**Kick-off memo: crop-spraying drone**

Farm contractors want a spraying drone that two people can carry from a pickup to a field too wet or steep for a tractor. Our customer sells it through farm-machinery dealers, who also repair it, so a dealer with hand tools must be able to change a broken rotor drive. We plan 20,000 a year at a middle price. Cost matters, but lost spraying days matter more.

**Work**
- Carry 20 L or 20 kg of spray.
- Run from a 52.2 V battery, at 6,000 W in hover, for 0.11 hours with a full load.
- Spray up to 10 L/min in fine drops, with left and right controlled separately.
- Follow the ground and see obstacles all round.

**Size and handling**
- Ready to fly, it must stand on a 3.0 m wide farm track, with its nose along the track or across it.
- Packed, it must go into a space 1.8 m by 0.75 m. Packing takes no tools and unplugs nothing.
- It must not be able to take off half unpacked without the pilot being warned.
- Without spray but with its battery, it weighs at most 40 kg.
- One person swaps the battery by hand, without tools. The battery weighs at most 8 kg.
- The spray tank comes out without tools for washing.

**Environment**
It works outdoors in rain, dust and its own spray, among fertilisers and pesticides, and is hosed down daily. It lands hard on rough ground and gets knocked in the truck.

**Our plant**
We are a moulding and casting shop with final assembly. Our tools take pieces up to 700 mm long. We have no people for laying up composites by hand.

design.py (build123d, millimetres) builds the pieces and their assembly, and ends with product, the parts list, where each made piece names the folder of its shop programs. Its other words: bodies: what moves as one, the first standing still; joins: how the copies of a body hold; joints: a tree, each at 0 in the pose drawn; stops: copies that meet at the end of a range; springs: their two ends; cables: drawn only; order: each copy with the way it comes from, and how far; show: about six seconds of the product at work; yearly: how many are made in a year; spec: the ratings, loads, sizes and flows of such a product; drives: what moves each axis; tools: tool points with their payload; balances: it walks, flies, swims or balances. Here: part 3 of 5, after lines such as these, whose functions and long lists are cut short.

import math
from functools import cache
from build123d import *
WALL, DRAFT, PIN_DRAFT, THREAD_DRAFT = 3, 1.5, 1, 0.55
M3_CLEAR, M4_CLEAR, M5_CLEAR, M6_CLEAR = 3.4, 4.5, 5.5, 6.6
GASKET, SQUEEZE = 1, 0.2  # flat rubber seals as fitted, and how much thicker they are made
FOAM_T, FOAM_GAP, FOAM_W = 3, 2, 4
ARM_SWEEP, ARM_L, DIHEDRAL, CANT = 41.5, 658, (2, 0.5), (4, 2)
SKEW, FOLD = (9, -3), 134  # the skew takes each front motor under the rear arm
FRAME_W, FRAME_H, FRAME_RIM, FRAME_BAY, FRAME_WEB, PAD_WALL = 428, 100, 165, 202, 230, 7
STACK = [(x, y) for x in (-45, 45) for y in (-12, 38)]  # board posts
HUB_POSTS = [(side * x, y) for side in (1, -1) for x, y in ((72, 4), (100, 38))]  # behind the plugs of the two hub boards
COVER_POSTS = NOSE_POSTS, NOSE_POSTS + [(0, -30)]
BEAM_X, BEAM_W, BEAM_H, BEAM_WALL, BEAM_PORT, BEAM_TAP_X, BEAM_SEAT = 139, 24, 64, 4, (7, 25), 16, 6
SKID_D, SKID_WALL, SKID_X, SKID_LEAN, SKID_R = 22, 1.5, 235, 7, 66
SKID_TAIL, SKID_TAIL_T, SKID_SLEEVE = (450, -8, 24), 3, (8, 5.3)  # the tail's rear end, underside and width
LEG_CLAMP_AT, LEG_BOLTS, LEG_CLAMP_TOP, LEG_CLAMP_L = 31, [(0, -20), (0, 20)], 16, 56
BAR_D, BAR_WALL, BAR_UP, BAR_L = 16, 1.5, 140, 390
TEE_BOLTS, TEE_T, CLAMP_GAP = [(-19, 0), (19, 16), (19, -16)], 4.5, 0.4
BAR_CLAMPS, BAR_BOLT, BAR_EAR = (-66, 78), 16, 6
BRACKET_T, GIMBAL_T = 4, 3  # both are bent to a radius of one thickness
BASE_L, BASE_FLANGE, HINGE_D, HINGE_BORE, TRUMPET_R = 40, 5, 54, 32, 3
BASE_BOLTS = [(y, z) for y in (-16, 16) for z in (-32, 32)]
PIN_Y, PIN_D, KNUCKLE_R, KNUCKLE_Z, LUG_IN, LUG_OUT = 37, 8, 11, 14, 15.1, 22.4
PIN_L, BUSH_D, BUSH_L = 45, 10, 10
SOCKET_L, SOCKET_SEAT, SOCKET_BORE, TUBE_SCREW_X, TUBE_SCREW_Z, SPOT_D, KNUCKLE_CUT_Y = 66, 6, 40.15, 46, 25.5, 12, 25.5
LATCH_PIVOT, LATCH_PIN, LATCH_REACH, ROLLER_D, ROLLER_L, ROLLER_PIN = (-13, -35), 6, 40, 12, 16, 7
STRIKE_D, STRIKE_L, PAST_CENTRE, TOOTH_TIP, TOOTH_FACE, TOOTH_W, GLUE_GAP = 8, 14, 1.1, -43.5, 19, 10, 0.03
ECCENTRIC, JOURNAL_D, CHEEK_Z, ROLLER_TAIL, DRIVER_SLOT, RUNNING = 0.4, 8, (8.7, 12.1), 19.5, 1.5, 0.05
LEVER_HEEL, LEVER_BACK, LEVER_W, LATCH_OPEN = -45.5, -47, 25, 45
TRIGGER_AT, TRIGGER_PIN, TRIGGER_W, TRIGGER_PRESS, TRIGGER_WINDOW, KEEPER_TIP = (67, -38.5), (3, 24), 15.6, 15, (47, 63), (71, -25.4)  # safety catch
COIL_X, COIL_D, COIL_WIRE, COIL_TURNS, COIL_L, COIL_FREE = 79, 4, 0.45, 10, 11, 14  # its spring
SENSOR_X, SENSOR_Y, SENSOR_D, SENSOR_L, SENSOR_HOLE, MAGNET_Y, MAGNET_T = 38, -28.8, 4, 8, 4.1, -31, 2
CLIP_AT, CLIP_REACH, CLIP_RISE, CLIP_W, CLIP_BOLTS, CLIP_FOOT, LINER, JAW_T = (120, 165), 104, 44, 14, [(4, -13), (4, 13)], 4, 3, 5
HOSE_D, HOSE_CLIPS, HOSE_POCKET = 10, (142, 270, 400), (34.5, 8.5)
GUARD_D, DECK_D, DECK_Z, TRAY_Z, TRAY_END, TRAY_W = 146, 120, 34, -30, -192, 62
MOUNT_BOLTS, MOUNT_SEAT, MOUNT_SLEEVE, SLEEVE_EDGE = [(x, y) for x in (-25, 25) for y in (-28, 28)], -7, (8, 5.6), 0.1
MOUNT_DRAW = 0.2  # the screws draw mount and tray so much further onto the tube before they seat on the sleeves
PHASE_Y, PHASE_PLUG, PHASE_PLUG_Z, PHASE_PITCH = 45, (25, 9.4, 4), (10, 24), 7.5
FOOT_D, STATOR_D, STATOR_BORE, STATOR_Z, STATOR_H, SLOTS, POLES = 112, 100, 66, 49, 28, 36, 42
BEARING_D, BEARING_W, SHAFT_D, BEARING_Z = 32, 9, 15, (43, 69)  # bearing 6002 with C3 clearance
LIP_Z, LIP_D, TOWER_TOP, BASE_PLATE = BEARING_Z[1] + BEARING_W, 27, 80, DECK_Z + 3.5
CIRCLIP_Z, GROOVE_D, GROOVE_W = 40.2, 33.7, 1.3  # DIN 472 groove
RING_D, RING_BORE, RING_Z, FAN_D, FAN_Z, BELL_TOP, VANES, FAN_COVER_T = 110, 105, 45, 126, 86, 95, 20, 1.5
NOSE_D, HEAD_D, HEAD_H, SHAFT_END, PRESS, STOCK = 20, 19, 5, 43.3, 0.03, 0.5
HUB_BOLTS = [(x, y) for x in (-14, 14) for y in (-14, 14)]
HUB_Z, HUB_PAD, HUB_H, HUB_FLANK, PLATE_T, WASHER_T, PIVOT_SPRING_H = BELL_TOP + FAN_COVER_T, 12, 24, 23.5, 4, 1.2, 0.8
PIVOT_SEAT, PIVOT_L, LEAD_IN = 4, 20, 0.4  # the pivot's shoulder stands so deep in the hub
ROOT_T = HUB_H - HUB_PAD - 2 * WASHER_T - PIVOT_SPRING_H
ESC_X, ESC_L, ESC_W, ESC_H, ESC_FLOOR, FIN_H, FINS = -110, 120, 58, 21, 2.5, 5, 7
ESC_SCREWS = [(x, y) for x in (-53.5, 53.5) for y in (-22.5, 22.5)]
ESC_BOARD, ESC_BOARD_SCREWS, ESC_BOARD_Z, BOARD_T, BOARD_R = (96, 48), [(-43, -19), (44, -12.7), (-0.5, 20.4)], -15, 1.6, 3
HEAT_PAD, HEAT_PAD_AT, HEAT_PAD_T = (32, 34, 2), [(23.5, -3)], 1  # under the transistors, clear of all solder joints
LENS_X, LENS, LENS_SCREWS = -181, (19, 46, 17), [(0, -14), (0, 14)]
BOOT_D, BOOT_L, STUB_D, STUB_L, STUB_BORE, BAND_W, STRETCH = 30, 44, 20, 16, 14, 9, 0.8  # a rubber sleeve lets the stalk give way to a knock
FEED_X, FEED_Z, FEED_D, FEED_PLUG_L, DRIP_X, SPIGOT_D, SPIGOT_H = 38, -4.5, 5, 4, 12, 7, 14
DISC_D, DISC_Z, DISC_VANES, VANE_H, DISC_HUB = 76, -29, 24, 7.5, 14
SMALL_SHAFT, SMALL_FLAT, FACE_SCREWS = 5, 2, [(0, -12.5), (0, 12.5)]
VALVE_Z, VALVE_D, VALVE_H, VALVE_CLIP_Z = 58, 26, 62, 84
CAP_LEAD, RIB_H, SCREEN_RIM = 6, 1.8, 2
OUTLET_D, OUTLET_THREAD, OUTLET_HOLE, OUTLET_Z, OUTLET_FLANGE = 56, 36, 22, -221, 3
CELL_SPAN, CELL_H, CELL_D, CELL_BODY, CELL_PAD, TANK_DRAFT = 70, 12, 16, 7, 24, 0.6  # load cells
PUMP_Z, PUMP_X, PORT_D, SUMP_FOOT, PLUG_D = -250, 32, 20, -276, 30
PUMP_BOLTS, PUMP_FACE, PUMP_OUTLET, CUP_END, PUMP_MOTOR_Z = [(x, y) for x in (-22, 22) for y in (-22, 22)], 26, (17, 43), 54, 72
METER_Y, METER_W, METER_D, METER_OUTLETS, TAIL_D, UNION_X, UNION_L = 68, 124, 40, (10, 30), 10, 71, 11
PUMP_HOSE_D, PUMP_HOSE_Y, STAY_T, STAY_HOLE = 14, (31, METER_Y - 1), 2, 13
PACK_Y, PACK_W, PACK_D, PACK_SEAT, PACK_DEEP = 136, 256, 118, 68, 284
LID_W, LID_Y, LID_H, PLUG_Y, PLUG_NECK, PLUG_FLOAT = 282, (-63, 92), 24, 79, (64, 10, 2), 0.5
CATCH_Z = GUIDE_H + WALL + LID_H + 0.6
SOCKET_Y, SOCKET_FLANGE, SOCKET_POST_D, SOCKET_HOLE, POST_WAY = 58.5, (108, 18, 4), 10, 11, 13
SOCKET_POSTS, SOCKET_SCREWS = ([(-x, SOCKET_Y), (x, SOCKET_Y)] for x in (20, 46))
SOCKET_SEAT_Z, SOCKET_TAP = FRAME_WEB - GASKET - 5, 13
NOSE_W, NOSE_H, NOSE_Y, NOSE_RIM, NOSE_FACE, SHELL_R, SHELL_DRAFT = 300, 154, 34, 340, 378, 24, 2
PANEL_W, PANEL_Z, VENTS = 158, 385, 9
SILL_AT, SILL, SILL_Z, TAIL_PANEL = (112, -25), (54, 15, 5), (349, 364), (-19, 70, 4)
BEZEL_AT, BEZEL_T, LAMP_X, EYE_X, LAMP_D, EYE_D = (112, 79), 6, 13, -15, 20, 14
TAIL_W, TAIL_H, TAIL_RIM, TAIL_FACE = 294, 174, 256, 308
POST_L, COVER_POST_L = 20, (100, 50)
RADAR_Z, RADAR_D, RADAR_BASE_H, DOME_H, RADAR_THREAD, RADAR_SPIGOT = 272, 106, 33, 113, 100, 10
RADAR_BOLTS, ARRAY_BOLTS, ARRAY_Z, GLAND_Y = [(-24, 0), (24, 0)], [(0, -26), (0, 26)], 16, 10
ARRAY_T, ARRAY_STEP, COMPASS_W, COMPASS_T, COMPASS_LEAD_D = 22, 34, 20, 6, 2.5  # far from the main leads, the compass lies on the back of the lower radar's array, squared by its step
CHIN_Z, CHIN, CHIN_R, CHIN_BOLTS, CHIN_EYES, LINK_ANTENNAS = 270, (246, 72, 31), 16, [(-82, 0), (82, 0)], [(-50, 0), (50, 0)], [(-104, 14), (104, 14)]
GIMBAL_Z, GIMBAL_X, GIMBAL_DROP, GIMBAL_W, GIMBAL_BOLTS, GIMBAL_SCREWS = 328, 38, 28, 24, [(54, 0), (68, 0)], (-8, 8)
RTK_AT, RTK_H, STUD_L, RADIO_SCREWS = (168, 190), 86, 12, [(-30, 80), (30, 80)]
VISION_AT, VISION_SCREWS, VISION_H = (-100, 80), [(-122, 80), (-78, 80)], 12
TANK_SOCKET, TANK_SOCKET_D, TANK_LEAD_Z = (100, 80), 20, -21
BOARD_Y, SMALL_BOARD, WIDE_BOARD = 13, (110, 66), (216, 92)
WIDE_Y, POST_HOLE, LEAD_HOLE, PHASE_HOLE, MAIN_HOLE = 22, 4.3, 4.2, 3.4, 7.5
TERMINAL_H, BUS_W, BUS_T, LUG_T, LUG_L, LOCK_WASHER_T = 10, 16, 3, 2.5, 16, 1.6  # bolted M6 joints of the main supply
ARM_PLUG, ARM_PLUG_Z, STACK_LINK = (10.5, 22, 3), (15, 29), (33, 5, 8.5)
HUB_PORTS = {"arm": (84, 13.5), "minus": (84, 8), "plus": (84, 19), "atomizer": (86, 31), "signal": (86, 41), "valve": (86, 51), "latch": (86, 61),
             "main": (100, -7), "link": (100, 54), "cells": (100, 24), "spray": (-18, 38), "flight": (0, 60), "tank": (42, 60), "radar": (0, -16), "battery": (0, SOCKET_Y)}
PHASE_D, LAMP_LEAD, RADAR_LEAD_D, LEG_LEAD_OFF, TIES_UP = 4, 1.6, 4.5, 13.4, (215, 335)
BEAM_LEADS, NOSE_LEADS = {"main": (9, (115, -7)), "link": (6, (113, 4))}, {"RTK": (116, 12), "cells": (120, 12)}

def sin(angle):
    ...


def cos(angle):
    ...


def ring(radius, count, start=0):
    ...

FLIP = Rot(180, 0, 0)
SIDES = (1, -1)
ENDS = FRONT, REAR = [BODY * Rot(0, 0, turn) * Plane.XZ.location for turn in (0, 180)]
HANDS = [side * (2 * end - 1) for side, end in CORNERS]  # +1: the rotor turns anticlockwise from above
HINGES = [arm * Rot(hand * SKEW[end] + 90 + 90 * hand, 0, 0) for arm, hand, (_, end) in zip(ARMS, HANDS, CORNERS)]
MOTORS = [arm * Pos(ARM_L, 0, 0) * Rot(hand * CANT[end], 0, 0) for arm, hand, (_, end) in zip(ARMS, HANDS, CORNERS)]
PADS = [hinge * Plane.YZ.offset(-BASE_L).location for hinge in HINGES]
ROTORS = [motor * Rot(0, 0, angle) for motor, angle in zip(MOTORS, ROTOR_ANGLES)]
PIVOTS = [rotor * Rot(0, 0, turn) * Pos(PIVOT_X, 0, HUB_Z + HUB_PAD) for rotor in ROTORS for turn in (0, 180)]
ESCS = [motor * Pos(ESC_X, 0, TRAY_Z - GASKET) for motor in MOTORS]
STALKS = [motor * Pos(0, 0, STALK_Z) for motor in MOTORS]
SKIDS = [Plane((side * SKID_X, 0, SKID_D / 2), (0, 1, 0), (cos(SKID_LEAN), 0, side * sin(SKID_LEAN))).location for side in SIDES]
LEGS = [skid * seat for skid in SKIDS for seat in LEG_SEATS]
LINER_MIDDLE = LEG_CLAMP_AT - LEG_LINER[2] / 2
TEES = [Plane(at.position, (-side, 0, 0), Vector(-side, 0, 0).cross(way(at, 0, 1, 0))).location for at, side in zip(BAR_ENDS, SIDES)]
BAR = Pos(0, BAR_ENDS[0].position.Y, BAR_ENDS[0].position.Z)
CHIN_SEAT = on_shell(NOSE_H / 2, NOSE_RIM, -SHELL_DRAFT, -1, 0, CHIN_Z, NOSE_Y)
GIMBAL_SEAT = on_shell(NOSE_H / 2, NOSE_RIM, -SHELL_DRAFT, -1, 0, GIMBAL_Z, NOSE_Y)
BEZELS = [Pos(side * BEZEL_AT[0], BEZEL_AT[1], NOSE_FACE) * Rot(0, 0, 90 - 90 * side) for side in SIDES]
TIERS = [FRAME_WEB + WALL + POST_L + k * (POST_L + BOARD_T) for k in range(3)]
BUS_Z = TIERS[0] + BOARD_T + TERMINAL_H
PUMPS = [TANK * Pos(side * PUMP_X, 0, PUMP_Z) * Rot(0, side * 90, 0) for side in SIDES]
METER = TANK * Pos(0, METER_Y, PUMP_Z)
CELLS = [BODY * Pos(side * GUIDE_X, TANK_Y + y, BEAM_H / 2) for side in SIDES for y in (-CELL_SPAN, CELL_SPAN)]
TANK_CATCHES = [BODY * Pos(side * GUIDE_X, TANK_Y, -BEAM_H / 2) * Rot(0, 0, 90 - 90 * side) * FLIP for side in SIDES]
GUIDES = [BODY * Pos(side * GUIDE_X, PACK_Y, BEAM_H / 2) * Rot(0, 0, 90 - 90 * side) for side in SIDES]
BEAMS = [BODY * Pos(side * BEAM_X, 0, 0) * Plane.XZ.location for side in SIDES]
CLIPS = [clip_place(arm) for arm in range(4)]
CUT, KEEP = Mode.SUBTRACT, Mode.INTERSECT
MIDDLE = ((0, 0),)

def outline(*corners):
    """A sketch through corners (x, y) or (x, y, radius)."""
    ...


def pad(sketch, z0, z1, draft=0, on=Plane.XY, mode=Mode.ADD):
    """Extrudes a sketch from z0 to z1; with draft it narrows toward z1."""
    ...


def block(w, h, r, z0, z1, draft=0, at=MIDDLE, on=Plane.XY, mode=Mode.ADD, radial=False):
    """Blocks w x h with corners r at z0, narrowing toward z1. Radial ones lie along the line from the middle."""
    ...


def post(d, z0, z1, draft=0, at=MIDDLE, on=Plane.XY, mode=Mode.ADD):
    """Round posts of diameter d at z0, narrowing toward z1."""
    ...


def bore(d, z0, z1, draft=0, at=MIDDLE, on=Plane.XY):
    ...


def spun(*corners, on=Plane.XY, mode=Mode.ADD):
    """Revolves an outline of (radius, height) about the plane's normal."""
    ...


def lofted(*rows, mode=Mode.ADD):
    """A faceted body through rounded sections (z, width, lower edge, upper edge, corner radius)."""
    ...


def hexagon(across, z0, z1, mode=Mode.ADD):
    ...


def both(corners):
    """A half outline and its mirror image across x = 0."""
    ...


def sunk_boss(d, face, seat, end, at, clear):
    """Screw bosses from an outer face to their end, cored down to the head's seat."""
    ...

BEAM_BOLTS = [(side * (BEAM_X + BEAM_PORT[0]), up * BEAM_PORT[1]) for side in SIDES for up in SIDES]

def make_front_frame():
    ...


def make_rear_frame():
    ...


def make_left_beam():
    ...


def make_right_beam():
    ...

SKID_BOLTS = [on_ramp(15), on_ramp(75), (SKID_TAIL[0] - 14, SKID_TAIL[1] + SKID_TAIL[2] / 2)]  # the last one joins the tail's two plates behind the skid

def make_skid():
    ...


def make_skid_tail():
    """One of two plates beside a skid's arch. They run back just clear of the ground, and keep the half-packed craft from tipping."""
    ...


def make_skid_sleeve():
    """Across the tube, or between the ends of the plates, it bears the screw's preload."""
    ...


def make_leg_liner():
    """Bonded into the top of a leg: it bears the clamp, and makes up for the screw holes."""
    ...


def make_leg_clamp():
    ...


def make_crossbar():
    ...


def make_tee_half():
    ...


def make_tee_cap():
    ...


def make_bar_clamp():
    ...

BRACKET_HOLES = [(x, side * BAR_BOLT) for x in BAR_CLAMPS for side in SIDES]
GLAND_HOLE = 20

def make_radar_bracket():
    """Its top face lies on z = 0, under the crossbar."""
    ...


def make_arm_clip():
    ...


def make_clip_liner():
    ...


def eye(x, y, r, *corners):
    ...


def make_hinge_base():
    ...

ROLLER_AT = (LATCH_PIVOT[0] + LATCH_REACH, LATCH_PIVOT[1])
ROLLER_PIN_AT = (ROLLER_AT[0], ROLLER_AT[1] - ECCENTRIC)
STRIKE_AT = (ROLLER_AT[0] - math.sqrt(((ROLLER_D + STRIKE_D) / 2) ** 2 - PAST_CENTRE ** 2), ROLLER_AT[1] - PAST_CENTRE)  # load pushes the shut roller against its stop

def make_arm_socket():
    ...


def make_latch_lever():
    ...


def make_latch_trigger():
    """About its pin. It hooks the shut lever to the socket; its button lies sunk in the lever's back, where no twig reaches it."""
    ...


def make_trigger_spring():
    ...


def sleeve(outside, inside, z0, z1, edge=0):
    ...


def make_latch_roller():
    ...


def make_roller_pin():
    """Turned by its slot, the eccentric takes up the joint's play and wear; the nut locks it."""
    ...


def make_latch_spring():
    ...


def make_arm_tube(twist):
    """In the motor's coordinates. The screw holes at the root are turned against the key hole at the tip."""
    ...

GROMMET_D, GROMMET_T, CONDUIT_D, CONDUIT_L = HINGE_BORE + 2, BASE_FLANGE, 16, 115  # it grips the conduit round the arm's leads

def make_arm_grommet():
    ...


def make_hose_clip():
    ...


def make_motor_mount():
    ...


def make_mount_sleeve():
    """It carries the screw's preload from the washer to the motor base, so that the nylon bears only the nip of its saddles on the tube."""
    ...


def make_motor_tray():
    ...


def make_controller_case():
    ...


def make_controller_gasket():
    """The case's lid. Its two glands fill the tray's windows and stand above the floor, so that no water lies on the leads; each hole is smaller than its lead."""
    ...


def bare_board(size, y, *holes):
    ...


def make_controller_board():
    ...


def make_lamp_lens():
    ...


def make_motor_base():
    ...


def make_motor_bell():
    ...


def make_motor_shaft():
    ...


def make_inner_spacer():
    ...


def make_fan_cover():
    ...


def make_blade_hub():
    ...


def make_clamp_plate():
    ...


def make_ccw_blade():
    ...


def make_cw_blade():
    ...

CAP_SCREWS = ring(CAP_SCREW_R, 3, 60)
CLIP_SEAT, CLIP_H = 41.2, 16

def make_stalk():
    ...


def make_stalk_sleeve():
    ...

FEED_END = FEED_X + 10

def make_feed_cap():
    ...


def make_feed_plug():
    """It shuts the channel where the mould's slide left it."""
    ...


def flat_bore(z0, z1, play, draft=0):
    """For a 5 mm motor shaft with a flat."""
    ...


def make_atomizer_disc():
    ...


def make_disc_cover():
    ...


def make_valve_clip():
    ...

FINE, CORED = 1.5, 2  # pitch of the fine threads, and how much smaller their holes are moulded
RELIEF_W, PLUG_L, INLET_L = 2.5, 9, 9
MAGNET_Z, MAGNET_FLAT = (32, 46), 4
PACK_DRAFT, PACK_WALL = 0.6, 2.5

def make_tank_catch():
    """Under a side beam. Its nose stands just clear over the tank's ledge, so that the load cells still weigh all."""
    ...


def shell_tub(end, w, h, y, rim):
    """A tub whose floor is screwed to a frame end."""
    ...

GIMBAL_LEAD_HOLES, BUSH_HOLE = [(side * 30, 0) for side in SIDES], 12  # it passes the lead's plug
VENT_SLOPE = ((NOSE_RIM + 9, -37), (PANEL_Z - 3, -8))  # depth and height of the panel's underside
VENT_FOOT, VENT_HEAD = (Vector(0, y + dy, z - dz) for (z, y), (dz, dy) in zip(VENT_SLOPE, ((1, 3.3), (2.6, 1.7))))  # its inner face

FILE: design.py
def make_front_cover():
    rim, low, high, seat = NOSE_RIM + FOAM_GAP, NOSE_Y - NOSE_H / 2, NOSE_Y + NOSE_H / 2, FRAME_WEB + WALL + COVER_POST_L[0]
    (z0, y0), (z1, y1) = VENT_SLOPE
    sills = both([SILL_AT])
    with BuildPart() as cover:
        lofted((rim, NOSE_W, low, high, SHELL_R), (rim + 5, NOSE_W - 0.4, low + 0.2, high - 0.2, SHELL_R), (NOSE_FACE - 9, NOSE_W - 2, -8, high - 1.5, SHELL_R), (NOSE_FACE, NOSE_W - 12, 12, high - 8, 18))
        lofted((z0, PANEL_W + 4, y0, high - 4, 8), (z1, PANEL_W, y1, high - 7, 8), (PANEL_Z, PANEL_W - 6, y1 + 6, high - 26, 6))  # middle panel
        block(*SILL, *SILL_Z, 3, sills)  # a step in each cheek
        block(SILL[0] - 5, SILL[1] - 5, SILL[2] - 2.5, rim + 3, SILL_Z[1] - WALL, 3, sills, mode=CUT)
        lofted((VENT_FOOT.Z, PANEL_W - 2, VENT_FOOT.Y, high - 7, 5), (VENT_HEAD.Z, PANEL_W - 6, VENT_HEAD.Y, high - 10, 5), (PANEL_Z - WALL, PANEL_W - 9, y1 + 7, high - 26, 4), mode=CUT)
        lofted((rim, NOSE_W - 6, low + 3, high - 3, 21), (rim + 3.5, NOSE_W - 6.3, low + 3.2, high - 3.2, 21), (NOSE_FACE - 10, NOSE_W - 8, -4, high - 4.5, 21), (NOSE_FACE - WALL, NOSE_W - 15.5, 12.5, high - 9.5, 16), mode=CUT)
        block(10, 14, 0, PANEL_Z, z0, 2, [(15 * (k - VENTS // 2), (y0 + y1) / 2) for k in range(VENTS)], mode=CUT)
        sunk_boss(8.4, NOSE_FACE, seat + WALL, seat, COVER_POSTS[0], M4_CLEAR)
        for at in BEZELS:
            bore(LAMP_D + 0.4, 0, -WALL, at=[(LAMP_X, 0)], on=Plane(at))
            bore(EYE_D + 0.4, 0, -WALL, at=[(EYE_X, 0)], on=Plane(at))
    return cover.part


def shell_gasket(w, h, r=SHELL_R):
    with BuildPart() as gasket:
        block(w, h, r, 0, FOAM_T)
        block(w - 2 * FOAM_W, h - 2 * FOAM_W, r - FOAM_W, 0, FOAM_T, mode=CUT)
    return gasket.part


def make_nose_gasket():
    return shell_gasket(NOSE_W, NOSE_H)


def make_tail_gasket():
    return shell_gasket(TAIL_W, TAIL_H)


def make_chin_gasket():
    return shell_gasket(*CHIN[:2], CHIN_R)


BEZEL_THREADS, CHIN_THREADS = [(LAMP_D, [(LAMP_X, 0)]), (EYE_D, [(EYE_X, 0)])], [(EYE_D, BEZEL_T, CHIN_EYES), (6, STUD_L, LINK_ANTENNAS)]  # all of 1 mm pitch


def bezel_moulding():
    with BuildPart() as bezel:
        block(60, 42, 13, 0, BEZEL_T, 12)
        block(55, 37, 10.5, 0, BEZEL_T - 2.5, 12, mode=CUT)
        for d, places in BEZEL_THREADS:
            post(d + 4, 0, BEZEL_T - 1, -2, places)
            bore(d - CORED, BEZEL_T, 0, -PIN_DRAFT, places)
    return bezel.part


def make_lamp_bezel():
    with BuildPart() as bezel:
        add(bezel_moulding())
        for d, places in BEZEL_THREADS:
            bore(d, BEZEL_T, 0, at=places)
    return bezel.part


def chin_moulding():
    w, h, deep = CHIN
    with BuildPart() as chin:
        block(w, h, CHIN_R, -FOAM_GAP, -deep, 7)
        fillet(chin.edges().group_by(Axis.Z)[0], 6)
        with BuildPart(mode=CUT) as room:
            block(w - 2 * WALL, h - 2 * WALL, CHIN_R - WALL, -FOAM_GAP, WALL - deep, 7)
            fillet(room.edges().group_by(Axis.Z)[0], 3)
        sunk_boss(8.4, -deep, -4, 0, CHIN_BOLTS, M4_CLEAR)
        for d, length, places in CHIN_THREADS:
            post(d + 6, 1 - deep, length - deep, 2, places)
            bore(d - CORED, -deep, length - deep, -PIN_DRAFT, places)
    return chin.part


def make_sensor_housing():
    with BuildPart() as chin:
        add(chin_moulding())
        for d, length, places in CHIN_THREADS:
            bore(d, -CHIN[2], length - CHIN[2], at=places)
    return chin.part


GIMBAL_FOOT, GIMBAL_LEG = GIMBAL_BOLTS[1][0] + 8, GIMBAL_DROP + 15


def make_camera_bracket():
    x = GIMBAL_X
    with BuildPart() as bracket:
        pad(outline((GIMBAL_FOOT, 0), (x, 0, 2 * GIMBAL_T), (x, -GIMBAL_LEG), (x + GIMBAL_T, -GIMBAL_LEG), (x + GIMBAL_T, -GIMBAL_T, GIMBAL_T), (GIMBAL_FOOT, -GIMBAL_T)), -GIMBAL_W / 2, GIMBAL_W / 2, on=Plane.XZ)
        fillet(bracket.edges().filter_by(Axis.X).group_by(Axis.Z)[0] + bracket.edges().filter_by(Axis.Z).group_by(Axis.X)[-1], 5)
        bore(M4_CLEAR, 0, -GIMBAL_T, at=GIMBAL_BOLTS)
        bore(M3_CLEAR, x, x + GIMBAL_T, at=[(0, z - GIMBAL_DROP) for z in GIMBAL_SCREWS], on=Plane.YZ)
    return bracket.part


RADAR_LEAD_HOLE = (-112, -66)


def make_power_box():
    with BuildPart() as box:
        add(shell_tub(1, TAIL_W, TAIL_H, 0, TAIL_RIM))
        for d, places in ((SOCKET_HOLE, [*SOCKET_POSTS, HUB_PORTS["battery"]]), (M4_CLEAR, SOCKET_SCREWS), (BUSH_HOLE, [RADAR_LEAD_HOLE])):
            bore(d, FRAME_WEB, FRAME_WEB + WALL, at=places)
    return box.part


SOCKET_GASKET_HOLES = [(d, [(x, 0) for x, _ in places]) for d, places in ((SOCKET_POST_D - 0.4, [*SOCKET_POSTS, HUB_PORTS["battery"]]), (M4_CLEAR, SOCKET_SCREWS))]


def make_socket_gasket():
    with BuildPart() as gasket:
        block(*SOCKET_FLANGE, 0, GASKET + SQUEEZE)
        for d, places in SOCKET_GASKET_HOLES:
            bore(d, 0, WALL, at=places)
    return gasket.part


# A bus bar's origin lies on the board's middle line, midway between its two holes.
BUS_Y = (SOCKET_Y + HUB_PORTS["main"][1]) / 2
BUS_HOLES = [(x, y - BUS_Y) for x, y in (SOCKET_POSTS[1], HUB_PORTS["main"])]


def bus_edge():
    ((x0, y0), (x1, y1)), h = BUS_HOLES, BUS_W / 2
    return [(x0 - h, y0 + h, 5), (x0 - h, y1 - h, 12), (x1 + h, y1 - h, 5), (x1 + h, y1 + h, 5), (x0 + h, y1 + h, 4), (x0 + h, y0 + h, 5)]


def make_bus_bar():
    """From a post of the battery socket to a main terminal: 48 mm2 for 240 A."""
    with BuildPart() as bar:
        pad(outline(*bus_edge()), -BUS_T / 2, BUS_T / 2)
        bore(M6_CLEAR, -BUS_T, BUS_T, at=BUS_HOLES)
    return bar.part


def make_rear_shell():
    rim, half, seat = TAIL_RIM + FOAM_GAP, TAIL_H / 2, FRAME_WEB + WALL + COVER_POST_L[1]
    low, high, rise = TAIL_PANEL
    with BuildPart() as shell:
        lofted((rim, TAIL_W, -half, half, SHELL_R), (TAIL_FACE - 24, TAIL_W - 2, 1 - half, half - 1, SHELL_R), (TAIL_FACE - 8, TAIL_W - 6, 36 - half, half - 3, SHELL_R), (TAIL_FACE, TAIL_W - 22, 49 - half, half - 12, 17))
        lofted((rim, TAIL_W - 6, 3 - half, half - 3, 21), (TAIL_FACE - 26, TAIL_W - 8, 4 - half, half - 4, 21), (TAIL_FACE - 9.5, TAIL_W - 11.6, 39 - half, half - 5.8, 21), (TAIL_FACE - WALL, TAIL_W - 24.5, 50 - half, half - 13.1, 15.5), mode=CUT)
        for inset, z, mode in ((0, TAIL_FACE, Mode.ADD), (1, TAIL_FACE - WALL, CUT)):  # middle panel
            lofted(*[(z + up, PANEL_W - 2 * less, low + less, high - less, 16 - less) for up, less in ((0, inset), (rise, inset + 6))], mode=mode)
        sunk_boss(8.4, TAIL_FACE, seat + WALL, seat, COVER_POSTS[1], M4_CLEAR)
    return shell.part


RADAR_PARTING, RELIEF_DEPTH = RADAR_BASE_H - 4, 1.6


@cache
def radar_base_casting():
    r, top = RADAR_D / 2, RADAR_BASE_H + RADAR_SPIGOT
    with BuildPart() as base:
        spun((0, 0), (37, 0, 3), (r + STOCK, RADAR_PARTING), (r + 0.3, RADAR_BASE_H + STOCK), (RADAR_THREAD / 2 + 0.6, RADAR_BASE_H + STOCK), (RADAR_THREAD / 2 + 0.3, top), (45.8, top), (45.2, RADAR_PARTING - 9), (35.5, 2.5, 2), (0, 2.5))
        post(9.5, 2, ARRAY_Z - 2, 3, RADAR_BOLTS)
        post(10, 2, ARRAY_Z, 3, ARRAY_BOLTS)
        post(18, 2, 6, 3, [(0, GLAND_Y)])
        bore(9.5, 0, 6, -3, [(0, GLAND_Y)])
    return base.part


RADAR_TAP = 9


def make_radar_base():
    r, top = RADAR_THREAD / 2, RADAR_BASE_H + RADAR_SPIGOT
    with BuildPart() as base:
        add(radar_base_casting())
        spun((0, 0), (RADAR_D / 2, 0), (RADAR_D / 2, RADAR_BASE_H), (r - RELIEF_DEPTH, RADAR_BASE_H), (r - RELIEF_DEPTH, RADAR_BASE_H + RELIEF_W), (r, RADAR_BASE_H + RELIEF_W), (r, top - 1), (r - 1, top), (0, top), mode=KEEP)
        bore(4, 0, RADAR_TAP, at=RADAR_BOLTS)
        bore(3.3, 0, RADAR_TAP + 2, at=RADAR_BOLTS)
        bore(4, ARRAY_Z, ARRAY_Z - RADAR_TAP, at=ARRAY_BOLTS)
        bore(3.3, ARRAY_Z, ARRAY_Z - RADAR_TAP - 2, at=ARRAY_BOLTS)
        bore(12, 0, 6, at=[(0, GLAND_Y)])
    return base.part


RADAR_GASKET_D = 66


def make_radar_gasket():
    with BuildPart() as gasket:
        post(RADAR_GASKET_D, 0, GASKET + SQUEEZE)
        bore(M4_CLEAR, 0, WALL, at=RADAR_BOLTS)
        bore(GLAND_HOLE, 0, WALL, at=[(0, GLAND_Y)])
    return gasket.part


DOME_THREAD_L = RADAR_SPIGOT + 2


def dome_moulding():
    r, seal, crest = RADAR_D / 2, RADAR_THREAD / 2, (RADAR_THREAD - FINE) / 2
    with BuildPart() as dome:
        spun((seal + 0.1, 0), (r, 0), (r - 2.5, DOME_H, 14), (0, DOME_H), (0, DOME_H - 2.6), (r - 5.1, DOME_H - 2.6, 11.4), (crest, RELIEF_W + 0.8), (seal, RELIEF_W))
    return dome.part


def make_radar_dome():
    with BuildPart() as dome:
        add(dome_moulding())
        bore(RADAR_THREAD, 0, DOME_THREAD_L)
    return dome.part


def make_spray_board():
    return bare_board(SMALL_BOARD, BOARD_Y, (POST_HOLE, STACK))


def make_flight_board():
    return bare_board(SMALL_BOARD, BOARD_Y, (POST_HOLE, STACK))


def hub_board(*holes):
    ports = lambda *names: [(side * HUB_PORTS[name][0], HUB_PORTS[name][1]) for name in names for side in SIDES]
    return bare_board(WIDE_BOARD, WIDE_Y, (POST_HOLE, STACK + HUB_POSTS), (LEAD_HOLE, ports("plus", "minus")), (MAIN_HOLE, ports("main")), *holes)


def make_distribution_board():
    return hub_board()


def make_power_board():
    return hub_board((POST_WAY, SOCKET_POSTS))


# ---------------------------------------------------------------- standard parts
def turned(*corners, socket=None):
    """A round part; socket is a hexagon's width and its two heights."""
    with BuildPart() as part:
        spun(*corners)
        if socket:
            hexagon(*socket, CUT)
    return part.part


def shank(d, length):
    return (0, -length), (0.38 * d, -length), (d / 2, 0.12 * d - length), (d / 2, 0)


@cache
def cap_screw(d, length):
    """ISO 4762."""
    head, key = {3: (5.5, 2.5), 5: (8.5, 4), 6: (10, 5)}[d]
    return turned(*shank(d, length), (head / 2, 0), (head / 2, 0.9 * d), (0.45 * head, d), (0, d), socket=(key, d, 0.45 * d))


@cache
def button_screw(d, length):
    """ISO 7380."""
    return turned(*shank(d, length), (0.95 * d, 0), (0.95 * d, 0.08 * d), (0.86 * d, 0.22 * d), (0.39 * d, 0.55 * d), (0, 0.55 * d), socket=(0.6 * d, 0.55 * d, 0.2 * d))


@cache
def tapping_screw(length):
    with BuildPart() as screw:
        spun((0, -length), (0.3, -length), (1.45, 2.3 - length), (1.45, 0), (2.75, 0), (2.75, 1.4), (1.8, 2.4), (0, 2.4))
        block(2.8, 0.7, 0, 2.4, 1.1, mode=CUT)
        block(0.7, 2.8, 0, 2.4, 1.1, mode=CUT)
    return screw.part


SHOULDER_SCREWS = {5: (4, 8, 9, 4, 2.5), 8: (6, 11, 13, 5.5, 4)}  # ISO 7379: thread, its length, head, its height, key


def shoulder_screw(d, length):
    m, thread, head, high, key = SHOULDER_SCREWS[d]
    r, top = d / 2 - 0.01, length + high
    return turned(*shank(m, thread), (r, 0), (r, length), (head / 2, length), (head / 2, top - 0.5), (head / 2 - 0.5, top), (0, top), socket=(key, top, top - 0.6 * high))


@cache
def lock_nut(d):
    """ISO 10511."""
    flats, high, top = {4: (7, 3.2, 5), 5: (8, 4.7, 6.2), 6: (10, 5.2, 7)}[d]
    with BuildPart() as nut:
        hexagon(flats, 0, high)
        post(0.94 * flats, high, top, 20)
        bore(d, 0, top)
    return nut.part


def panel_nut(flats, high, d=12):
    with BuildPart() as nut:
        hexagon(flats, 0, high)
        bore(d, 0, high)
    return nut.part


def dowel(d, length):
    return sleeve(d, 0, 0, length, d / 10)


def standoff(length):
    with BuildPart() as part:
        hexagon(7, 0, length)
        post(4, 0, -8)
        bore(4, length, length - 10)
    return part.part


def o_ring(inside, cord):
    with BuildPart() as seal:
        Torus(inside / 2 + cord / 2, cord / 2)
    return seal.part


def band_clamp(d, width, lock, lining=0):
    """A hose clamp; its worm housing or ear lies toward -x."""
    with BuildPart() as clamp:
        post(d + 1.2, -width / 2, width / 2)
        block(*lock, 1, -width / 2, width / 2, at=[(-(d + lock[0]) / 2 - 0.1, 0)])
        bore(d - 2 * lining, -width / 2, width / 2)
    return clamp.part


def hose_clamp():
    return band_clamp(HOSE_D, 5, (3, 5), (HOSE_D - SPIGOT_D) / 2)  # with the hose's wall under its band


def cable_tie():
    """Round a leg and the lower radar's lead."""
    with BuildPart() as tie:
        for more, mode in ((1.2, Mode.ADD), (0, CUT)):
            leg, lead = SKID_D / 2 + more, RADAR_LEAD_D / 2 + 0.1 + more
            angle = math.degrees(math.acos((leg - lead) / LEG_LEAD_OFF))
            post(2 * leg, -2.4, 2.4, mode=mode)
            pad(eye(0, LEG_LEAD_OFF, lead, *both([(leg * sin(angle - 1), leg * cos(angle - 1)), (lead * sin(angle + 1), LEG_LEAD_OFF + lead * cos(angle + 1))])), -2.4, 2.4, mode=mode)
        block(7, 5, 1, -3.8, 3.8, at=[(0, -SKID_D / 2 - 2.7)])
    return tie.part


def circlip():
    """DIN 472, 32 x 1.2."""
    with BuildPart() as clip:
        add(sleeve(GROOVE_D, 27, 0, 1.2))
        block(20, 6, 0, 0, 1.2, at=[(BEARING_D / 2, 0)], mode=CUT)
    return clip.part


def cable_bush(d):
    r = BUSH_HOLE / 2
    return turned((d / 2, -WALL), (r, -WALL), (r, 0), (r + 1.5, 0), (r + 1.5, 1.5, 1), (d / 2, 1.5))


def cable_gland():
    with BuildPart() as gland:
        hexagon(15, 0, 4)
        spun((0, -8), (6, -8), (6, 5), (7.5, 5), (7.5, 19, 3), (0, 19))
        bore(6, -8, 19)
    return gland.part


def tank_outlet():
    """Spin-welded over the pinch seam, on the outside that the mould forms. Its step shuts the strainer in."""
    r = OUTLET_THREAD / 2
    return turned((11.9, -11.5), (r - 1, -11.5), (r, -10.5), (r, 0), (25, 0), (25, OUTLET_FLANGE), (10.5, OUTLET_FLANGE), (10.5, -2.7), (11.9, -2.7))


def filler_screen():
    """It hangs by its rim on the trimmed end of the neck, and clears a neck wall of up to 9 mm; a thin rubber lip folds to the bore and centres it."""
    return turned((0, -62), (36, -62, 6), (45, -6), (52.3, -3), (52.3, -2.4), (45.1, -5.3), (46, -0.3), (54.8, -0.3), (54.8, SCREEN_RIM), (44.5, SCREEN_RIM), (35, -61, 5), (0, -61))


def hose_union():
    """A knurled nut with its sealed hose tail."""
    s = SPIGOT_D / 2
    return turned((TAIL_D / 2, 0), (8, 0), (8, UNION_L, 1), (s, UNION_L), (s, UNION_L + 12), (2.5, UNION_L + 12), (2.5, 8), (TAIL_D / 2, 8))


def stay_grommet():
    r = STAY_HOLE / 2
    return turned((TAIL_D / 2 - SQUEEZE, -1), (8, -1), (8, 0), (r, 0), (r, STAY_T), (8, STAY_T), (8, STAY_T + 1), (TAIL_D / 2 - SQUEEZE, STAY_T + 1))


# ---------------------------------------------------------------- units as sold
def stator_core():
    with BuildPart() as core:
        add(sleeve(STATOR_D, STATOR_BORE + 0.04, STATOR_Z, STATOR_Z + STATOR_H))
        block(4, 2.2, 0, STATOR_Z, STATOR_Z + STATOR_H, at=ring(STATOR_D / 2, SLOTS), mode=CUT, radial=True)
    return core.part


def end_windings():
    with BuildPart() as coils:
        add(sleeve(90, 80, 0, 1.5))
        block(11, 6, 0, 0, 4, 15, ring(42.5, SLOTS, 180 / SLOTS), radial=True)
    return coils.part


def magnet_ring():
    with BuildPart() as rotor:
        add(sleeve(RING_D, STATOR_D + 1, STATOR_Z, STATOR_Z + STATOR_H))
        block(6, 1.4, 0, STATOR_Z, STATOR_Z + STATOR_H, at=ring(STATOR_D / 2, POLES), mode=CUT, radial=True)
        add(sleeve(RING_D, RING_BORE + 0.04, RING_Z, FAN_Z))
    return rotor.part


def small_motor(d, length):
    """Face-mounted on z = 0 by two M3 on 25 mm, with a 12 mm pilot."""
    with BuildPart() as case:
        spun((2.55, -2), (6, -2), (6, 0), (d / 2, 0), (d / 2, length, 3), (0, length), (0, length - 12), (2.55, length - 12))
        bore(3, 0, 6, at=FACE_SCREWS)
    return case.part


def small_shaft(length, shoulder, flat, stud=0):
    """It ends in a flat. With an M4 stud beyond that, it has a collar for the nut to clamp against."""
    with BuildPart() as shaft:
        post(SMALL_SHAFT, length - 12.1, shoulder - flat)
        block(2, 6, 0, shoulder, shoulder - flat, at=[(SMALL_FLAT + 1, 0)], mode=CUT)
        if stud:
            post(11, shoulder, shoulder + 4)
            post(4 - 0.01, shoulder - flat, shoulder - flat - stud)
    return shaft.part


def drive_magnet():
    with BuildPart() as cup:
        spun((12, MAGNET_Z[0]), (16, MAGNET_Z[0]), (16, 60), (7, 60), (7, 66), (0, 66), (0, 57), (12, 57))
        flat_bore(57, 66, RUNNING)
    return cup.part


def impeller_magnet():
    with BuildPart() as magnet:
        post(18, *MAGNET_Z)
        bore(9.92, *MAGNET_Z, 0.45)
        block(2, 8, 0, *MAGNET_Z, at=[(MAGNET_FLAT + 1, 0)])
    return magnet.part


def solenoid_valve():
    r, s = VALVE_D / 2, SPIGOT_D / 2
    return turned((2.2, -12), (s, -12), (s, 0), (9, 0), (9, 8), (r, 10), (r, VALVE_CLIP_Z + CLIP_H - VALVE_Z), (r + 1.5, VALVE_CLIP_Z + CLIP_H - VALVE_Z), (r + 1.5, VALVE_H - 12), (9, VALVE_H - 8), (9, VALVE_H), (s, VALVE_H), (s, VALVE_H + 12), (2.2, VALVE_H + 12))


def flow_meter():
    """Two channels; each is fed by a pump through a short hose, and has two screwed outlets."""
    inlets, outlets = [(side * (PUMP_X + PUMP_OUTLET[0]), 0) for side in SIDES], [(y, 0) for y in METER_OUTLETS]
    with BuildPart() as meter:
        block(METER_W, METER_D, 4, -17, 17, at=[(0, METER_D / 2)])
        post(TAIL_D, -UNION_X - 8, UNION_X + 8, at=outlets, on=Plane.YZ)
        post(TAIL_D, 0, 12, at=inlets, on=Plane.XZ)
        bore(7, 12, 5 - METER_D, at=inlets, on=Plane.XZ)
        for side in SIDES:
            bore(5, side * inlets[0][0], side * (UNION_X + 8), at=outlets, on=Plane.YZ)
    return meter.part


def load_cell():
    r = CELL_D / 2
    return turned((0, -6), (2, -6), (2, 0), (r, 0), (r, CELL_BODY - 0.3), (6, CELL_BODY - 0.3), (6, CELL_BODY), (2, CELL_BODY), (2, CELL_BODY + 3), (0, CELL_BODY + 3))

def radar_array():
    with BuildPart() as array:
        post(72, 0, WALL)
        post(36, WALL, ARRAY_STEP)
        block(78, ARRAY_T, 3, ARRAY_STEP, 116)
        bore(M4_CLEAR, 0, WALL, at=ARRAY_BOLTS)
    return array.part


def radar_drive():
    with BuildPart() as drive:
        spun((0, 0), (36, 0), (36, WALL), (22, WALL), (22, 32, 2), (6.05, 32), (6.05, 12), (0, 12))
        bore(M4_CLEAR, 0, WALL, at=ARRAY_BOLTS)
    return drive.part


def radar_scanner():
    with BuildPart() as scanner:
        post(12, 12.1, 34)
        block(78, 22, 3, 34, 116)
    return scanner.part


def stack_header():
    w, h, socket = STACK_LINK
    with BuildPart() as header:
        block(w, h, 0, 0, POST_L - socket)
        block(w - 2, h - 2, 0, POST_L - socket, POST_L - 2.5)  # its pins
    return header.part


def stack_socket():
    w, h, socket = STACK_LINK
    with BuildPart() as strip:
        block(w, h, 0, POST_L - socket, POST_L)
        block(w - 1.9, h - 1.9, 0, POST_L - socket, POST_L - 2, mode=CUT)
    return strip.part


def barrel_module(d, body, deep, length):
    """A lamp or camera with a threaded barrel; its shoulder is z = 0."""
    return turned((0, -deep), (body / 2, -deep), (body / 2, 0), (d / 2, 0), (d / 2, length), (d / 2 - 1.5, length), (d / 2 - 2, length - 1.2), (0, length - 0.2))


def camera_module():
    with BuildPart() as camera:
        block(40, 38, 14, 17, 59)
        fillet(camera.edges().filter_by(Plane.XY), 3)
        spun((0, 0), (13, 0), (13, 29), (10, 29), (9, 27), (0, 28), on=Plane((0, 0, GIMBAL_X), (0, 0, 1), (1, 0, 0)))
        flat_bore(17, 24, RUNNING)
    return camera.part


def gimbal_motor():
    with BuildPart() as case:
        spun((0, 0), (14, 0), (14, 15, 1), (2.55, 15), (2.55, 3), (0, 3))
        bore(3, 0, 6.5, at=[(0, z) for z in GIMBAL_SCREWS])
    return case.part


CELLS_TOP = -32


def cell_stack():
    with BuildPart() as cells:
        block(14 * 16, 96, 0, PACK_WALL - PACK_DEEP, CELLS_TOP)
        block(15.4, 105, 0, PACK_WALL - PACK_DEEP, CELLS_TOP - 14, at=[(16 * (k - 6.5), 0) for k in range(14)])
    return cells.part


def battery_plug():
    blades = [(x, 0) for x, _ in SOCKET_POSTS]
    with BuildPart() as plug:
        block(*PLUG_NECK, 0, WALL + FOAM_GAP)
        block(72, 17, 2, WALL + FOAM_GAP, LID_H)
        block(18.2, 2.2, 0, 0, 17, at=blades, mode=CUT)
        block(21, 5, 0, 0, 3, 30, blades, mode=CUT)  # funnels
    return plug.part


def battery_socket():
    """In the rear frame's coordinates. Its posts pass free through the power board."""
    with BuildPart() as socket:
        block(70, SOCKET_FLANGE[1], 2, FRAME_WEB - 24, SOCKET_SEAT_Z, at=[(0, SOCKET_Y)])
        block(*SOCKET_FLANGE, SOCKET_SEAT_Z, FRAME_WEB - GASKET, at=[(0, SOCKET_Y)])
        block(18, 20, 1, PACK_Y + PLUG_Y - 1, PACK_Y + PLUG_Y + 1, at=[(x, PACK_SEAT + 5) for x, _ in SOCKET_POSTS])
        post(SOCKET_POST_D, FRAME_WEB - GASKET, BUS_Z, at=SOCKET_POSTS)
        bore(6, BUS_Z, BUS_Z - 12, at=SOCKET_POSTS)
        bore(M4_CLEAR, SOCKET_SEAT_Z, FRAME_WEB, at=SOCKET_SCREWS)
    return socket.part


def main_terminal():
    return turned((0, -BOARD_T), (MAIN_HOLE / 2 - 0.1, -BOARD_T), (MAIN_HOLE / 2 - 0.1, 0), (6.5, 0), (6.5, TERMINAL_H), (3, TERMINAL_H), (3, 0), (0, 0))


def cable_lug():
    """Bent square: its barrel hangs past the board's edge."""
    reach = BEAM_LEADS["main"][1][0] - HUB_PORTS["main"][0]
    with BuildPart() as lug:
        block(reach + 13, 14, 5, 0, LUG_T, at=[(reach / 2 - 0.5, 0)])
        post(10, 0, -LUG_L, at=[(reach, 0)])
        bore(6.4, 0, LUG_T)
    return lug.part


def vision_module():
    with BuildPart() as module:
        block(60, 40, 3, 0, VISION_H, at=[VISION_AT])
        block(2, 20, 0, VISION_H, VISION_H + 8, at=[(VISION_AT[0] + x, VISION_AT[1] + 9) for x in range(-24, 25, 6)])
        bore(4, 0, 9, at=VISION_SCREWS)
    return module.part


def tank_socket():
    """Its flange lies on the outside of the nose, z = 0."""
    r = TANK_SOCKET_D / 2
    return turned((0, 12), (r, 12), (r, 0), (r + 3, 0), (r + 3, -3), (r - 1, -3), (r - 1, -13), (0, -13))


def tank_plug():
    r = TANK_SOCKET_D / 2
    with BuildPart() as plug:
        spun((r - 1, -3), (r + 2, -3), (r + 2, -28, 3), (0, -28), (0, -14), (r - 1, -14))
        block(r + 6, 22, 2, TANK_LEAD_Z - 4, TANK_LEAD_Z + 4, at=[(-r / 2 - 3, 0)])
    return plug.part


def radio_module():
    with BuildPart() as radio:
        block(76, 34, 3, 0, 12, at=[(0, RADIO_SCREWS[0][1])])
        block(2, 30, 0, 12, 16, at=[(x, RADIO_SCREWS[0][1]) for x in range(-18, 19, 6)])
        bore(4, 0, 9, at=RADIO_SCREWS)
    return radio.part


def tank_pad():
    r, top = CELL_PAD / 2, CELL_H - CELL_BODY + 0.3
    return turned((2, 0), (r, 0), (r, top, 3), (0, top), (0, 3.5), (2, 3.5))


def thermal_pad():
    with BuildPart() as sheet:
        block(*HEAT_PAD, ESC_BOARD_Z - HEAT_PAD_T, ESC_BOARD_Z + SQUEEZE, at=HEAT_PAD_AT)
    return sheet.part


def plug_half(size, z0, z1, nose):
    """Half of a keyed connector. At z1 it has a nose so long, or a pocket for one if that is negative."""
    w, h, r = (across - 2.4 + PRESS * (nose > 0) for across in size)
    with BuildPart() as half:
        block(*size, z0, z1)
        pad(outline((-w / 2, -h / 2, r), (w / 2, -h / 2, r), (w / 2, h / 2 - 3), (w / 2 - 3, h / 2), (-w / 2, h / 2, r)), z1, z1 + math.copysign(1, z1 - z0) * nose, mode=CUT if nose < 0 else Mode.ADD)
    return half.part


def motor_socket():
    with BuildPart() as socket:
        add(plug_half(PHASE_PLUG, BASE_PLATE, PHASE_PLUG_Z[1], -8))
        block(29, 12, 5, BASE_PLATE, BASE_PLATE + 1.5)
    return socket.part


def slab(w, h, z0, z1, at=MIDDLE):
    with BuildPart() as part:
        block(w, h, 1, z0, z1, at=at)
    return part.part


# ---------------------------------------------------------------- assembly
def each(places, *within):
    return [at * inner for at in places for inner in within]


def spots(holes, z, turn=Location()):
    return [Pos(x, y, z) * turn for x, y in holes]


def up(places, z, turn=Location()):
    return each(places, Pos(0, 0, z) * turn)


def copies(piece, places):
    return [at * piece for at in places]


def of_hand(places, hand):
    return [at for k, at in enumerate(places) if HANDS[4 * k // len(places)] == hand]


ACROSS, INWARD = Rot(0, 90, 0), Rot(-90, 0, 0)
BLADE_Z = WASHER_T + ROOT_T / 2
LENSES = each(MOTORS, Pos(LENS_X, 0, TRAY_Z))
CHIN_AT, GIMBAL_AT, SHELL_FLOOR = FRONT * CHIN_SEAT, FRONT * GIMBAL_SEAT, FRAME_WEB + WALL
PUMP_BACK = PUMP_FACE + 2 * WALL
STAYS, PUMP_TAILS = up(PUMPS, PUMP_BACK, Rot(0, 0, 90)), up(PUMPS, PUMP_OUTLET[0], INWARD)
UNIONS = each([METER], *[Pos(side * UNION_X, y, 0) * Rot(0, side * 90, 0) for side in SIDES for y in METER_OUTLETS])
HOSE_ENDS = each(STALKS, *[Pos(FEED_X, 0, z) for z in (SPIGOT_H - 3, VALVE_Z - 8, VALVE_Z + VALVE_H + 8)]) + up(UNIONS, UNION_L + 8)
VENT_SEAT = FRONT * Plane(VENT_FOOT, (1, 0, 0), (VENT_HEAD - VENT_FOOT).cross(Vector(1, 0, 0))).location
SLOT_SEATS = [Pos(0, 0, FRAME_WEB + WALL / 2) * Rot(0, turn, 0) for turn in (0, 180)]
TWIST = SKEW[0] - CANT[0]
CATCHES = up(GUIDES, CATCH_Z) + TANK_CATCHES
HUB_FACES = [FRONT * Pos(0, 0, TIERS[1] + BOARD_T), REAR * Pos(0, 0, TIERS[0] + BOARD_T)]
ARM_PLUGS, MAINS = (each(HUB_FACES, *[Pos(side * HUB_PORTS[name][0], HUB_PORTS[name][1]) * Rot(0, 0, 90 - 90 * side) for side in SIDES]) for name in ("arm", "main"))
LUGS = up(MAINS[:2], TERMINAL_H) + up(MAINS[2:], TERMINAL_H + BUS_T)
POWER_BOLTS = up(LUGS, LUG_T) + each(HUB_FACES[1:], *spots(SOCKET_POSTS, TERMINAL_H + BUS_T))
COIL_SEAT = Pos(COIL_X, LEVER_BACK + WALL, 0) * INWARD
ATOMIZER_MOTOR, PUMP_MOTOR = (36, 52), (50, 33)

if __name__ == "__main__":
    assembly = Compound(children=[
        FRONT * make_front_frame(),  # Front frame-1
        REAR * make_rear_frame(),  # Rear frame-1
        BEAMS[0] * make_left_beam(),  # Left beam-1
        BEAMS[1] * make_right_beam(),  # Right beam-1
        *copies(cap_screw(6, 25), each(ENDS, *spots(BEAM_BOLTS, FRAME_RIM + BEAM_SEAT))),  # Beam screw
        *copies(make_skid(), SKIDS),  # Skid
        *copies(make_skid_tail(), each(SKIDS, Pos(0, 0, SKID_D / 2), Pos(0, 0, -SKID_D / 2 - SKID_TAIL_T))),  # Skid tail
        *copies(make_skid_sleeve(), each(SKIDS, *spots(SKID_BOLTS, 0))),  # Skid sleeve
        *copies(cap_screw(5, 40), each(SKIDS, *spots(SKID_BOLTS, SKID_D / 2 + SKID_TAIL_T))),  # Skid screw
        *copies(lock_nut(5), each(SKIDS, *spots(SKID_BOLTS, -SKID_D / 2 - SKID_TAIL_T, FLIP))),  # Skid nut
        *copies(make_leg_liner(), each(LEGS, Pos(0, LINER_MIDDLE, 0) * INWARD)),  # Leg liner
        *copies(make_leg_clamp(), LEGS),  # Leg clamp
        *copies(cap_screw(5, 35), each(LEGS, *spots(LEG_BOLTS, LEG_CLAMP_TOP))),  # Leg screw, thread lock
        BAR * make_crossbar(),  # Crossbar-1
        *copies(make_tee_half(), TEES),  # Tee half
        *copies(make_tee_cap(), each(TEES, FLIP)),  # Tee cap
        *copies(button_screw(4, 16), each(TEES, *spots(TEE_BOLTS, TEE_T))),  # Tee screw
        *copies(lock_nut(4), each(TEES, *spots(TEE_BOLTS, -TEE_T, FLIP))),  # Tee nut
        *copies(make_bar_clamp(), [BAR * Pos(x, 0, 0) for x in BAR_CLAMPS]),  # Bar clamp
        BAR * Pos(0, 0, -BAR_D / 2) * make_radar_bracket(),  # Radar bracket-1
        *copies(button_screw(4, 16), each([BAR], *spots(BRACKET_HOLES, -BAR_D / 2 - BRACKET_T, FLIP))),  # Bracket screw
        *copies(lock_nut(4), each([BAR], *spots(BRACKET_HOLES, BAR_EAR - BAR_D / 2))),  # Bracket nut
        *copies(make_arm_clip(), CLIPS),  # Arm clip
        *copies(make_clip_liner(), each(CLIPS, Pos(CLIP_REACH, CLIP_RISE, 0))),  # Clip liner
        *copies(button_screw(4, 10), each(CLIPS, *[Pos(CLIP_FOOT + 0.1, *bolt) * ACROSS for bolt in CLIP_BOLTS])),  # Clip screw, thread lock
        *copies(make_hinge_base(), HINGES),  # Hinge base
        *copies(cap_screw(5, 12), each(PADS, *spots(BASE_BOLTS, BASE_FLANGE))),  # Hinge screw, thread lock
        *copies(sleeve(SENSOR_D, 0, 0, SENSOR_L), each(HINGES, Pos(SENSOR_X, SENSOR_Y, 0) * INWARD)),  # Latch sensor
        *copies(make_arm_socket(), HINGES),  # Arm socket
        *copies(sleeve(SENSOR_D, 0, 0, MAGNET_T), each(HINGES, Pos(SENSOR_X, MAGNET_Y - MAGNET_T, 0) * INWARD)),  # Sensor magnet
        *copies(turned((4.02, 1), (7.5, 1), (7.5, 0), (BUSH_D / 2, 0), (BUSH_D / 2, 1.8 - BUSH_L), (4.7, 1 - BUSH_L), (4.02, 1 - BUSH_L)), each(HINGES, Pos(0, PIN_Y, KNUCKLE_Z), Pos(0, PIN_Y, -KNUCKLE_Z) * FLIP)),  # Hinge bush
        *copies(shoulder_screw(PIN_D, PIN_L), each(HINGES, Pos(0, PIN_Y, LUG_OUT - PIN_L))),  # Hinge pin
        *copies(lock_nut(6), each(HINGES, Pos(0, PIN_Y, LUG_OUT - PIN_L) * FLIP)),  # Hinge nut
        *copies(make_latch_lever(), HINGES),  # Latch lever
        *copies(dowel(LATCH_PIN, 36), each(HINGES, Pos(*LATCH_PIVOT, -18))),  # Latch pin
        *copies(make_latch_spring(), each(HINGES, Pos(*LATCH_PIVOT))),  # Latch spring
        *copies(make_latch_roller(), each(HINGES, Pos(*ROLLER_AT))),  # Latch roller
        *copies(make_roller_pin(), each(HINGES, Pos(*ROLLER_PIN_AT))),  # Roller pin
        *copies(lock_nut(5), each(HINGES, Pos(*ROLLER_PIN_AT, -CHEEK_Z[1]) * FLIP)),  # Roller nut
        *copies(dowel(STRIKE_D, STRIKE_L), each(HINGES, Pos(*STRIKE_AT, -STRIKE_L / 2))),  # Latch strike
        *copies(make_latch_trigger(), each(HINGES, Pos(*TRIGGER_AT))),  # Latch trigger
        *copies(dowel(*TRIGGER_PIN), each(HINGES, Pos(*TRIGGER_AT, -TRIGGER_PIN[1] / 2))),  # Trigger pin
        *copies(make_trigger_spring(), each(HINGES, COIL_SEAT)),  # Trigger spring
        *copies(make_arm_tube(-TWIST), MOTORS[0::3]),  # Arm tube A
        *copies(make_arm_tube(TWIST), MOTORS[1:3]),  # Arm tube B
        *copies(make_arm_grommet(), each(HINGES, Pos(-GROMMET_T, 0, 0) * ACROSS)),  # Arm grommet
        *copies(button_screw(5, 8), each(HINGES, Pos(TUBE_SCREW_X, 0, TUBE_SCREW_Z), Pos(TUBE_SCREW_X, 0, -TUBE_SCREW_Z) * FLIP)),  # Tube screw, thread lock
        *copies(make_hose_clip(), each(HINGES, *[Plane.YZ.offset(x).location for x in HOSE_CLIPS])),  # Hose clip
        *copies(make_motor_mount(), MOTORS),  # Motor mount
        *copies(make_motor_tray(), MOTORS),  # Motor tray
        *copies(make_mount_sleeve(), each(MOTORS, *spots(MOUNT_BOLTS, MOUNT_SEAT + MOUNT_DRAW))),  # Mount sleeve
        *copies(sleeve(10, 5.3, 0, 1), each(MOTORS, *spots(MOUNT_BOLTS, MOUNT_SEAT, FLIP))),  # Mount washer
        *copies(cap_screw(5, 50), each(MOTORS, *spots(MOUNT_BOLTS, MOUNT_SEAT - 1, FLIP))),  # Mount screw, thread lock
        *copies(make_controller_case(), ESCS),  # Controller case
        *copies(make_controller_gasket(), ESCS),  # Controller gasket
        *copies(thermal_pad(), ESCS),  # Thermal pad
        *copies(make_controller_board(), up(ESCS, ESC_BOARD_Z)),  # Controller board
        *copies(cap_screw(3, 6), each(ESCS, *spots(ESC_BOARD_SCREWS, ESC_BOARD_Z + BOARD_T))),  # Controller board screw
        *copies(tapping_screw(32), each(ESCS, *spots(ESC_SCREWS, -ESC_H, FLIP))),  # Controller screw
        *copies(make_lamp_lens(), LENSES[:2]),  # Front lens
        *copies(make_lamp_lens(), LENSES[2:]),  # Rear lens
        *copies(slab(12, 16, 0, -4), LENSES),  # Arm lamp
        *copies(tapping_screw(9.5), each(LENSES, *spots(LENS_SCREWS, WALL))),  # Lens screw
        *copies(make_motor_base(), MOTORS),  # Motor base
        *copies(stator_core(), MOTORS),  # Motor stator
        *copies(end_windings(), each(MOTORS, Pos(0, 0, STATOR_Z + STATOR_H), Pos(0, 0, STATOR_Z) * FLIP)),  # Motor windings
        *copies(motor_socket(), each(MOTORS, Pos(0, PHASE_Y, 0))),  # Motor socket
        *copies(plug_half(PHASE_PLUG, *PHASE_PLUG_Z, 7.5), each(MOTORS, Pos(0, PHASE_Y, 0))),  # Motor plug
        *copies(sleeve(BEARING_D, 20.9, 0, BEARING_W, 0.3), each(MOTORS, *[Pos(0, 0, z) for z in BEARING_Z])),  # Bearing outer ring
        *copies(sleeve(20.4, SHAFT_D, 0, BEARING_W), each(MOTORS, *[Pos(0, 0, z) for z in BEARING_Z])),  # Bearing inner ring
        *copies(make_inner_spacer(), up(MOTORS, BEARING_Z[0] + BEARING_W)),  # Inner spacer
        *copies(sleeve(31.6, 26.4, 0, 1.6), up(MOTORS, CIRCLIP_Z + 1.2)),  # Preload washer
        *copies(circlip(), up(MOTORS, CIRCLIP_Z)),  # Bearing circlip
        *copies(make_motor_shaft(), ROTORS),  # Motor shaft
        *copies(make_motor_bell(), ROTORS),  # Motor bell
        *copies(magnet_ring(), ROTORS),  # Motor rotor
        *copies(sleeve(20, 6.4, 0, 1.5), up(ROTORS, BEARING_Z[0] - 1.5)),  # Retainer washer
        *copies(cap_screw(6, 12), up(ROTORS, BEARING_Z[0] - 1.5, FLIP)),  # Retainer screw, thread lock
        *copies(make_fan_cover(), up(ROTORS, BELL_TOP)),  # Fan cover
        *copies(make_blade_hub(), up(ROTORS, HUB_Z)),  # Rotor hub
        *copies(make_clamp_plate(), up(ROTORS, HUB_Z + HUB_H)),  # Clamp plate
        *copies(cap_screw(5, 40), each(ROTORS, *spots(HUB_BOLTS, HUB_Z + HUB_H + PLATE_T))),  # Hub screw, thread lock
        *copies(shoulder_screw(PIN_D, PIVOT_L), up(PIVOTS, -PIVOT_SEAT)),  # Pivot bolt, thread lock
        *copies(sleeve(16, 8.4, 0, WASHER_T), each(PIVOTS, Location(), Pos(0, 0, WASHER_T + ROOT_T))),  # Friction washer
        *copies(turned((8, 0), (8, 0.6), (4.1, PIVOT_SPRING_H), (4.1, PIVOT_SPRING_H - 0.6)), up(PIVOTS, ROOT_T + 2 * WASHER_T)),  # Pivot spring
        *copies(make_ccw_blade(), up(of_hand(PIVOTS, 1), BLADE_Z)),  # Propeller blade CCW
        *copies(make_cw_blade(), up(of_hand(PIVOTS, -1), BLADE_Z)),  # Propeller blade CW
        *copies(make_stalk(), STALKS),  # Atomizer stalk
        *copies(make_stalk_sleeve(), up(MOTORS, TRAY_Z - BOOT_L / 2)),  # Stalk sleeve
        *copies(band_clamp(BOOT_D - 0.6, BAND_W, (9, 18)), each(MOTORS, *[Pos(0, 0, TRAY_Z - z) for z in (STUB_L / 2, BOOT_L - STUB_L / 2)])),  # Sleeve clamp
        *copies(make_valve_clip(), up(STALKS, VALVE_CLIP_Z)),  # Valve clip
        *copies(solenoid_valve(), each(STALKS, Pos(FEED_X, 0, VALVE_Z))),  # Solenoid valve
        *copies(make_feed_cap(), STALKS),  # Feed cap
        *copies(make_feed_plug(), each(STALKS, Pos(FEED_END, 0, FEED_Z) * ACROSS)),  # Feed plug
        *copies(tapping_screw(9.5), each(STALKS, *spots(CAP_SCREWS, -WALL, FLIP))),  # Feed cap screw
        *copies(small_motor(*ATOMIZER_MOTOR), STALKS),  # Atomizer motor
        *copies(small_shaft(ATOMIZER_MOTOR[1], DISC_Z + DISC_HUB, DISC_HUB - 0.5, 8), STALKS),  # Atomizer motor shaft
        *copies(cap_screw(3, 8), each(STALKS, *spots(FACE_SCREWS, -WALL, FLIP))),  # Atomizer motor screw
        *copies(make_atomizer_disc(), up(STALKS, DISC_Z)),  # Atomizer disc
        *copies(make_disc_cover(), up(STALKS, DISC_Z + VANE_H)),  # Disc cover
        *copies(sleeve(9, 4.3, 0, 0.8), up(STALKS, DISC_Z, FLIP)),  # Disc washer
        *copies(lock_nut(4), up(STALKS, DISC_Z - 0.8, FLIP)),  # Disc nut
        *copies(load_cell(), CELLS),  # Load cell
        *copies(tank_pad(), up(CELLS, CELL_BODY)),  # Tank pad
        *copies(make_tank_catch(), TANK_CATCHES),  # Tank catch
